We supply research and diagnostic labs, and their pipettes pick up droplets that carry one sample into the next. We need a sterile, single-use filter pipette tip for 0.5 to 10 µL.

1. It fits our customers' pipettes. Their rigid cone has a Ø3.1 mm end, widens by 0.07 mm on the diameter per mm, and seats with its end 5 mm inside the tip. The joint must be airtight.
2. Eight are often mounted at once, so each may need at most 20 N to push on and 12 N to eject. The ejector sleeve pushes on the tip's top end, with a 4 mm stroke.
3. The user must see the liquid, and check 2 µL to within 0.1 and 10 µL to within 0.3 by eye. A full load stays at least 5 mm clear of the filter.
4. All air passes the filter; droplets do not. The filter stays put at 0.1 bar.
5. Length is 46 ± 0.3 mm, to suit our box and loading machines. The lowest 30 mm must pass a Ø3.2 mm opening. The point takes a sideways touch of 0.3 N without staying bent.
6. Tips hang in our tray, in Ø4.7 mm holes at 9 mm pitch, with at least 1.5 mm free between neighbours. The tray takes the mounting push.
7. Samples are water-based or in ethanol, at 4 to 70 °C. Nothing may leach into them.
8. Tips are sterilised in the closed box by electron beam, at 12 kGy or more. They should also survive one 20-minute autoclave cycle at 121 °C with the filter still tight.
9. We need 50 million a year. This is a cheap throwaway product, so cost decides. Mass is at most 0.18 g, filter included.
10. We are a clean-room plastics moulder with automatic assembly. There is no hand work on the line, and we cannot make filter media.

The designer's answer:

**What the tip has to withstand**

There are four load cases: the push onto the cone, the ejector's push, 0.1 bar across the filter, and a sideways touch at the point. The push governs the top end, because an airtight grip must still come on below 20 N and off below 12 N. At the bottom, reading 0.1 µL by eye governs the bore. Heights below are from the orifice, depths from the top face.

**Decisions**

1. **Two pieces: a moulded body and a bought filter plug.** A separate soft seal ring would make the joint easier, but it adds 50 million small parts a year to feed and check. The body therefore has to seal by its own stretch.

2. **Clear medical polypropylene for the body.** It resists water and ethanol, can be seen through, fills thin walls and is cheap. It has no pigment or slip agent that could reach the sample.

3. **A narrow bore, so that small volumes can be read.** The bore grows from Ø0.3 at the orifice to Ø0.77 at 8.3 mm and Ø1.19 at 18.7 mm.
   - The lower cone holds π/12 × 8.3 × (0.77² + 0.77 × 0.3 + 0.3²) = 1.99 µL. The next 10.4 mm adds 7.97 µL, which makes 9.95 µL.
   - At the 2 µL level, 0.1 µL is 0.21 mm of height. In a shorter tip with a Ø1.5 bore there it would be 0.06 mm, too little to see.

4. **Marks as steps in the outside.** At 8.3 and 18.7 mm the outside widens by 0.2 mm on the diameter over a height of 0.05 mm. Printed lines would need another operation and ink near the sample. The steps widen upward, so they leave the mould freely.

5. **A small, square end.** The end face is Ø0.7. A 0.5 µL drop is about Ø1.0, wider than the face, so little holds it back. The wall here is 0.2 mm, the thinnest in the body.

6. **The filter sits in the neck, not in the socket.** A plug of the same length in the Ø2.7 bore higher up would need (2.7/1.6)² = 2.8 times the medium.
   - The plug is Ø1.6 x 3.3 mm, its top 16 mm deep and its foot at 26.7 mm height. That leaves 8 mm of air above a full load.
   - It is porous UHMW polyethylene with pores of 10 to 20 µm. It repels water, so water-based liquid drawn too far tends to stop at its face.

7. **The plug is held by squeeze alone.** Glue would wick into the pores and could leach.
   - The seat is a plain cone, Ø1.50 at the plug's foot and Ø1.57 at its top. It squeezes the plug by 0.10 and 0.03 mm, to close the way past its side.
   - At 0.1 bar the push on the plug is 0.01 MPa × π/4 × 1.6² = 0.02 N. I estimate the grip at 1 N or more, still to be tested.
   - Above the seat the bore opens to Ø2.2 over 1.6 mm, and this funnel leads the plug in.

8. **One bead seals on the cone.** The obvious alternative is a plain taper that grips over all 5 mm.
   - With a 0.38 mm wall and 0.03 mm of press on the diameter, its contact pressure is 1400 × 0.38 × 0.015 / 1.75² = 2.6 MPa. On 51 mm² that is 133 N. With friction of 0.2 and a taper slope of 0.035, pushing on takes 133 × 0.235 = 31 N, which is far too much.
   - A single bead at 4.2 mm depth, with a crest of Ø3.13, gets the same 0.03 mm of press. I estimate 36 N of contact force round it, leaving out the collar's floor, which joins just above and stiffens it. That gives 36 × 0.235 = 8.5 N on and 36 × 0.165 = 5.9 N off.
   - A ledge at 5.1 mm depth, Ø2.8 inside, stops the cone's end 0.1 mm past its seat. With 0.05 mm of press and no ledge, a push of 19 N would drive the cone about 0.2 mm too deep, and I estimate that ejecting would then take 13 N, over the limit. At the ledge the press is 0.03 + 0.1 × 0.07 = 0.037 mm, and ejecting takes 5.9 × 0.037/0.03 = 7.3 N. Even 20 N on the ledge's π/4 × (3.1² − 2.8²) = 1.4 mm² gives only 14 MPa.
   - The hoop strain is at most 0.037/3.13 = 1.2%, which polypropylene recovers from.

9. **The rest of the socket guides without gripping.** The bore lies 0.03 mm a side behind the bead's crest, which leaves 0.015 mm a side to the seated cone. It keeps the tip in line, and would wedge only if the cone went about 0.43 mm too deep, which the ledge prevents.

10. **A thin socket wall with ribs.** Just below the bead the wall is about 0.36 mm. Twelve ribs outside, Ø4.5 over their crests at the top, stiffen the socket against bending and run out above the neck. A full wall out to Ø4.5 would be 0.67 mm thick. It would stretch less easily and raise both forces. Even if they rose only in proportion to the wall, ejecting after a hard push would take 7.3 × 0.67/0.36 = 14 N, over the limit.

11. **A hollow collar.** The collar must be wider than the tray hole, and filled solid down to the socket bore it would be 1.2 mm thick or more.
    - A cup 3.5 mm deep leaves a wall of about 0.5 mm. Cooling time goes with the square of thickness, so the solid collar would cool about six times slower. It would also add some 0.03 g and break the mass limit.
    - Six ribs in the cup carry the guiding taper up to the mouth, where they are chamfered to catch the cone.

12. **Rim and shoulder take the pushes.** The ejector bears on a flat ring from Ø5.2 to Ø6.7. The shoulder, 4.1 mm down, rests on the tray. Its flat reaches Ø5.0, so a hard push of 20 N on π/4 × (5.0² − 4.7²) = 2.3 mm² gives 9 MPa. The collar also carries twelve low ribs and five fine ring steps outside.

**Moulding 50 million bodies**

- Injection moulding suits this volume. At 8 s a shot and 6,000 h a year, 50 million needs 50,000,000 × 8 / 21,600,000 = 19 cavities, so a 32-cavity mould has room to spare.
- The outside never widens toward the point, ribs and steps included. The mould parts at the top of the rim and needs no slides.
- Two opposite gates at the rim balance the melt on the long core pin. The pin's thin end is centred in a nozzle insert, where the air also escapes.
- The bead is the only undercut: 0.05 mm on the diameter, or 1.6%. It holds the tip on the core and is low enough to strip off.

**Bought part**

- The plug comes from a maker of porous plastics. It is a plain cylinder, alike at both ends and about twice as long as wide, so a bowl can feed it either way round.

**From mould to sealed box**

1. Set the body mouth up in a nest.
2. Check orifice, flash and straightness by camera.
3. Drop in a plug; the funnel centres it.
4. Press it down with a flat pin slimmer than Ø1.56 that stops 16 mm below the rim.
5. Check plug depth and air flow.
6. Rack, close, bag and irradiate.

**Check against the brief**

1. Cone fit: met at nominal size, with 0.03 mm of press at 5 mm depth. A bead moulded 0.03 mm wider would have none, so its tolerance must be set before release. Airtightness is to be tested.
2. Forces: to be tested. The estimates are 8.5 N on and 5.9 N off, or 7.3 N off after a hard push onto the ledge, and all rise with friction and with the stiffness of the collar's floor beside the bead. Ejection has the smaller margin, 12 − 7.3 = 4.7 N, and the ledge may use up some of it by stiffening the wall near the bead. A bead moulded 0.024 mm narrower would use up all of it: 7.3 × 0.061/0.037 = 12 N. The force has to be worked out with floor, ledge and tolerance included; if it passes 12 N, the bead needs less press or a place further from the floor. The model below can't be released for mould making until both forces and the seal are tested. The press is gone within 0.6 mm of the 4 mm stroke.
3. Reading: the marks are right at nominal size, with 1.99 and 9.95 µL below them. Reading by eye is to be tested, to 0.1 µL at the lower mark and to 0.3 µL, or 0.27 mm of height, at the upper. The gap to the filter is met with 8 mm.
4. Filter: droplet capture (also of ethanol, which wets the plug), leakage past the plug's side, air resistance and grip are to be tested.
5. Length: met at nominal size, 46 mm; ±0.3 mm is 0.65% of it, so the spread in shrinkage has to be measured on trial shots. Slimness: met, Ø2.8 at 30 mm height. Sideways touch: met at room temperature. The worst section is about 4 mm up, Ø1.06 outside and Ø0.53 inside, where 0.3 N gives 0.3 × 4 / 0.111 = 11 MPa against a yield near 30. With 70 °C liquid it is to be tested. The point kinks at roughly 0.8 N, which is the price of its slimness.
6. Tray: met. The ribs clear the hole by 0.1 mm a side, and the rims stay 2.1 mm apart even when neighbours sit against the near sides of their holes. A 20 N mounting push puts 9 MPa on the shoulder, against a yield near 30.
7. Liquids: the materials suit them; leaching is to be tested.
8. Sterilising: to be tested. At 121 °C the polyethylene plug will lose some squeeze, and air could then bypass it. This is the weakest point of the design; if it leaks, the seat must be made narrower or the plug wider. The electron beam embrittles ordinary polypropylene, so the body needs a radiation-stabilised grade.
9. Mass: met, 0.17 g. Volume: met for moulding by the cavity count above. Assembly must press in 50,000,000 / 21,600,000 = 2.3 plugs a second, and the number of nests for that is still to be worked out. Cost: not costed.
10. Plant: met. The only piece made here is moulded, the filter is bought, and assembly is one straight press.

One question for the customers is open. The bead is sized for this cone, and a pipette with a cone slimmer than about Ø3.06 could stop on the ledge and miss it. The tolerance of the customers' cones has to be asked for; if it reaches that low, bead and ledge must be resized.

design.py (build123d, millimetres) builds the pieces and their assembly, and ends with product, the parts list, where each made piece names the folder of its shop programs. Its other words: bodies: what moves as one, the first standing still; joins: how the copies of a body hold; order: each copy with the way it comes from, and how far; stands: false if it is held, hung or bolted down; yearly: how many are made in a year; spec: the ratings, loads, sizes and flows of such a product.

FILE: design.py
from math import radians, tan

from build123d import *


# Outside of the body; heights are from the orifice, depths from the rim
LENGTH = 46
RIM_D, RIM_H = 6.7, 0.4
COLLAR_TOP_D, COLLAR_FOOT_D, SHOULDER_Z, SHOULDER_R, ROOT_R = 6.2, 5.6, 41.9, 0.3, 0.1
RINGS, FIRST_RING, RING_PITCH, RING_STEP = 5, 0.7, 0.5, 0.1  # the step is on the diameter
RIBS, RIB_TOP_D, RIB_FOOT_D, RIB_TOP_W, RIB_FOOT_W = 12, 6.6, 5.9, 0.35, 0.25
SOCKET_TOP_D, SOCKET_FOOT_D, SOCKET_FOOT_Z = 3.9, 3.3, 32.4  # the thin wall between the ribs, which stretches onto the cone
SOCKET_RIB_TOP_D, SOCKET_RIB_FOOT_D, SOCKET_RIB_W, SOCKET_RIB_FLANK = 4.5, 3.25, 0.22, 10  # the ribs go on under the shoulder and run out above the neck
NECK_D, NECK_Z, NECK_R = 2.8, 30.8, 5
MARK_10_D, MARK_10_Z = 2.4, 18.7  # graduation at 10 µL
MARK_2_D, MARK_2_Z = 1.65, 8.3  # graduation at 2 µL
MARK_STEP = 0.2  # on the diameter
STEP_H = 0.05  # graduations and collar rings slope over this height
NOZZLE_D = 0.7

# Socket
MOUTH_D, TAPER, TAPER_L = 3.42, 0.07, 5.1  # "tip 10" socket, sized for a light press
LEDGE_D = 2.8  # the taper ends on this ledge, which stops the cone's end 0.1 past its seat
CONE_D, CONE_DEPTH = 3.1, 5  # end of the "tip cone 10" and its seat
LEAD_IN = 0.5
BEAD_DEPTH, BEAD_R = 4.2, 0.3  # the sealing bead, its crest on the "tip 10" taper
BEAD_H = 0.03  # wall and guides lie this far behind the crest: they steady the seated cone without gripping it
CUP_TOP_D, CUP_FOOT_D, CUP_DEPTH, CUP_SLOPE_H, CUP_R = 5.2, 4.6, 3.5, 0.3, 0.3  # cores the collar out to an even wall
GUIDES, GUIDE_TOP_W, GUIDE_FOOT_W = 6, 0.25, 0.35  # ribs in the cup, which carry the taper up to the rim

# Bore
FUNNEL_D = 2.2
SEAT_D, SEAT_TAPER = 1.5, 0.02  # at the plug's foot; a plain drafted cone that holds the plug by its squeeze
BORE_10_D, BORE_2_D = 1.19, 0.77  # hold 10 and 2 µL below the graduations
ORIFICE_D = 0.3

# Filter plug
PLUG_D, PLUG_L, PLUG_DEPTH = 1.6, 3.3, 16  # open-pored, drawn solid and at its free size

# Newtons to seat the cone and to push the tip off it, at a friction of 0.2
PUSH_ON, PUSH_OFF = 8.5, 5.9

RIM_Z = LENGTH - RIM_H
CUP_Z = LENGTH - CUP_DEPTH
PLUG_Z = LENGTH - PLUG_DEPTH - PLUG_L
RING_DEPTHS = [FIRST_RING + k * RING_PITCH for k in range(RINGS)]
TOUCH_DEPTH = round((MOUTH_D - CONE_D) / TAPER, 1)  # from here on the cone stretches the bead


def taper_d(depth):
    """The "tip 10" taper at that depth below the rim."""
    return MOUTH_D - TAPER * depth


def half_section(rows):
    """The outline between the axis and rising rows of (diameter, height)."""
    return [(0, rows[0][1]), *[(d / 2, z) for d, z in rows], (0, rows[-1][1])]


def collar_rows():
    """The collar's wall from foot to rim: drafted, with a fine step at each ring."""
    draft = (COLLAR_TOP_D - COLLAR_FOOT_D - RINGS * RING_STEP) / (RIM_Z - SHOULDER_Z)
    rows = [(COLLAR_FOOT_D, SHOULDER_Z)]
    for k, depth in enumerate(reversed(RING_DEPTHS)):
        z = LENGTH - depth
        d = COLLAR_FOOT_D + draft * (z - SHOULDER_Z) + k * RING_STEP
        rows += [(d, z - STEP_H), (d + RING_STEP, z)]
    return [*rows, (COLLAR_TOP_D, RIM_Z)]


def make_rib(foot, top, corner_r=0, flank=0):
    """One drafted rib, drawn in to the axis; foot and top are its crest's (diameter, width, height), and its sides lean by flank."""
    with BuildPart() as rib:
        for d, width, z in (foot, top):
            root = width + d * tan(radians(flank))
            with BuildSketch(Plane.XY.offset(z)):
                Polygon((0, -root / 2), (d / 2, -width / 2), (d / 2, width / 2), (0, root / 2), align=None)
        loft(ruled=True)
        if corner_r:
            fillet(rib.edges().group_by(Axis.Z)[0].sort_by(Axis.X)[-1], corner_r)
    return rib.part


def make_outside():
    """The solid outer form: nozzle, graduated cone, neck, ribbed socket, ribbed collar and rim."""
    collar_rib = make_rib((RIB_FOOT_D, RIB_FOOT_W, SHOULDER_Z), (RIB_TOP_D, RIB_TOP_W, RIM_Z), corner_r=SHOULDER_R)
    socket_rib = make_rib((SOCKET_RIB_FOOT_D, SOCKET_RIB_W, SOCKET_FOOT_Z), (SOCKET_RIB_TOP_D, SOCKET_RIB_W, SHOULDER_Z), flank=SOCKET_RIB_FLANK)
    with BuildPart() as outside:
        with BuildSketch(Plane.XZ) as section:
            Polygon(*half_section([
                (NOZZLE_D, 0),
                (MARK_2_D - MARK_STEP, MARK_2_Z - STEP_H), (MARK_2_D, MARK_2_Z),
                (MARK_10_D - MARK_STEP, MARK_10_Z - STEP_H), (MARK_10_D, MARK_10_Z),
                (NECK_D, NECK_Z),
                (SOCKET_FOOT_D, SOCKET_FOOT_Z), (SOCKET_TOP_D, SHOULDER_Z),
                *collar_rows(),
                (RIM_D, RIM_Z), (RIM_D, LENGTH)]), align=None)
            fillet(section.vertices().filter_by_position(Axis.Y, NECK_Z, SOCKET_FOOT_Z), NECK_R)
            fillet(section.vertices().sort_by_distance((COLLAR_FOOT_D / 2, SHOULDER_Z))[0], SHOULDER_R)
            fillet(section.vertices().sort_by_distance((SOCKET_TOP_D / 2, SHOULDER_Z))[0], ROOT_R)
        revolve(axis=Axis.Z)
        with PolarLocations(0, RIBS, start_angle=180 / RIBS):
            add([collar_rib, socket_rib])
    return outside.part


def make_bore():
    """The room inside: the collar's cup between its guides, then liquid cone, plug seat, funnel, ledge, socket with its bead, and lead-in."""
    guide = make_rib((COLLAR_TOP_D, GUIDE_FOOT_W, SHOULDER_Z), (COLLAR_TOP_D, GUIDE_TOP_W, LENGTH))
    with BuildPart() as bore:
        with BuildSketch(Plane.XZ) as cup:
            Polygon(*half_section([(CONE_D, CUP_Z - CUP_SLOPE_H), (CUP_FOOT_D, CUP_Z), (CUP_TOP_D, LENGTH)]), align=None)
            fillet(cup.vertices().filter_by_position(Axis.Y, CUP_Z, CUP_Z), CUP_R)
        revolve(axis=Axis.Z)
        with PolarLocations(0, GUIDES, start_angle=180 / RIBS):
            add(guide, mode=Mode.SUBTRACT)
        with BuildSketch(Plane.XZ):
            Polygon(*half_section([
                (ORIFICE_D, 0), (BORE_2_D, MARK_2_Z), (BORE_10_D, MARK_10_Z),
                (SEAT_D, PLUG_Z), (SEAT_D + SEAT_TAPER * (NECK_Z - PLUG_Z), NECK_Z), (FUNNEL_D, SOCKET_FOOT_Z), (LEDGE_D, LENGTH - TAPER_L),
                *[(taper_d(depth) + 2 * BEAD_H, LENGTH - depth) for depth in (TAPER_L, LEAD_IN)],
                (MOUTH_D + 2 * LEAD_IN, LENGTH)]), align=None)
            with Locations((taper_d(BEAD_DEPTH) / 2 + BEAD_R, LENGTH - BEAD_DEPTH)):
                Circle(BEAD_R, mode=Mode.SUBTRACT)
        revolve(axis=Axis.Z)
    return bore.part


def make_body():
    outside, bore = make_outside(), make_bore()
    with BuildPart() as body:
        add(outside)
        add(bore, mode=Mode.SUBTRACT)
    return body.part


def make_filter_plug():
    """Sintered filter medium: air passes through its open pores, droplets don't."""
    with BuildPart() as plug:
        with BuildSketch():
            Circle(PLUG_D / 2)
        extrude(amount=PLUG_L)
    return plug.part


if __name__ == "__main__":
    assembly = Compound(children=[
        Location((0, 0, 0)) * make_body(),  # Body-1
        Location((0, 0, PLUG_Z)) * make_filter_plug(),  # Filter plug-1
    ])

product = {
    "name": "Filter pipette tip, 0.5 to 10 µL",
    "yearly": 50_000_000,
    "pieces": {
        "Body": {"folder": "body", "material": "PP medical", "finish": "clear"},
        "Filter plug": {"bought": f"sintered porous PE tip filter {PLUG_D} x {PLUG_L}, hydrophobic, pores 10 to 20 µm",
                        "material": "UHMW-PE", "finish": "white plastic", "grams": 0.004},
    },
    "bodies": {"tip": ["Body-1", "Filter plug-1"]},
    "joins": [["Filter plug-1", "Body-1", "press"]],
    "order": [{"put": ["Body-1"]}, {"put": ["Filter plug-1"], "from": [0, 0, 1], "travel": LENGTH - PLUG_Z + 1}],
    "stands": False,  # it hangs in its tray or on the pipette
    "spec": {
        "size": [RIM_D, RIM_D, LENGTH],
        "grams": 0.17,
        "mates": [["Body-1", "tip 10"]],
        "wetted": ["Body-1", "Filter plug-1"],  # the plug by droplets only
        "meets": ["water", "ethanol", "autoclave"],
        "range_c": [4, 121],
        # The air passes through the plug's pores, which are not drawn
        "flows": [{"of": "air", "bar": 0.1, "in": [0, 0, 1], "out": [0, 0, LENGTH - 1], "bore": ORIFICE_D}],
        "acts": [
            {"act": "tip on", "mate": "tip cone 10", "from": 0, "to": CONE_DEPTH, "grip": "Body-1", "at": [0, 0, LENGTH], "hold": "Body-1",
             "by": ["taper"], "curve": [[0, 0], [TOUCH_DEPTH, 0], [CONE_DEPTH, PUSH_ON]], "source": "worked"},
            {"act": "lift", "mate": "tip tray", "from": 0, "to": SHOULDER_Z, "grip": "Body-1", "at": [0, 0, RIM_Z],
             "by": ["weight"], "curve": [[0, 0.0016], [SHOULDER_Z, 0.0016]], "source": "worked"},
            {"act": "tip eject", "mate": "tip cone 10", "from": 0, "to": 4, "grip": "Body-1", "at": [COLLAR_FOOT_D / 2, 0, LENGTH], "hold": "Body-1",
             "by": ["taper"], "curve": [[0, 0], [0.02, PUSH_OFF], [round(CONE_DEPTH - TOUCH_DEPTH, 1), 0], [4, 0]], "source": "worked"},
        ],
    },
}
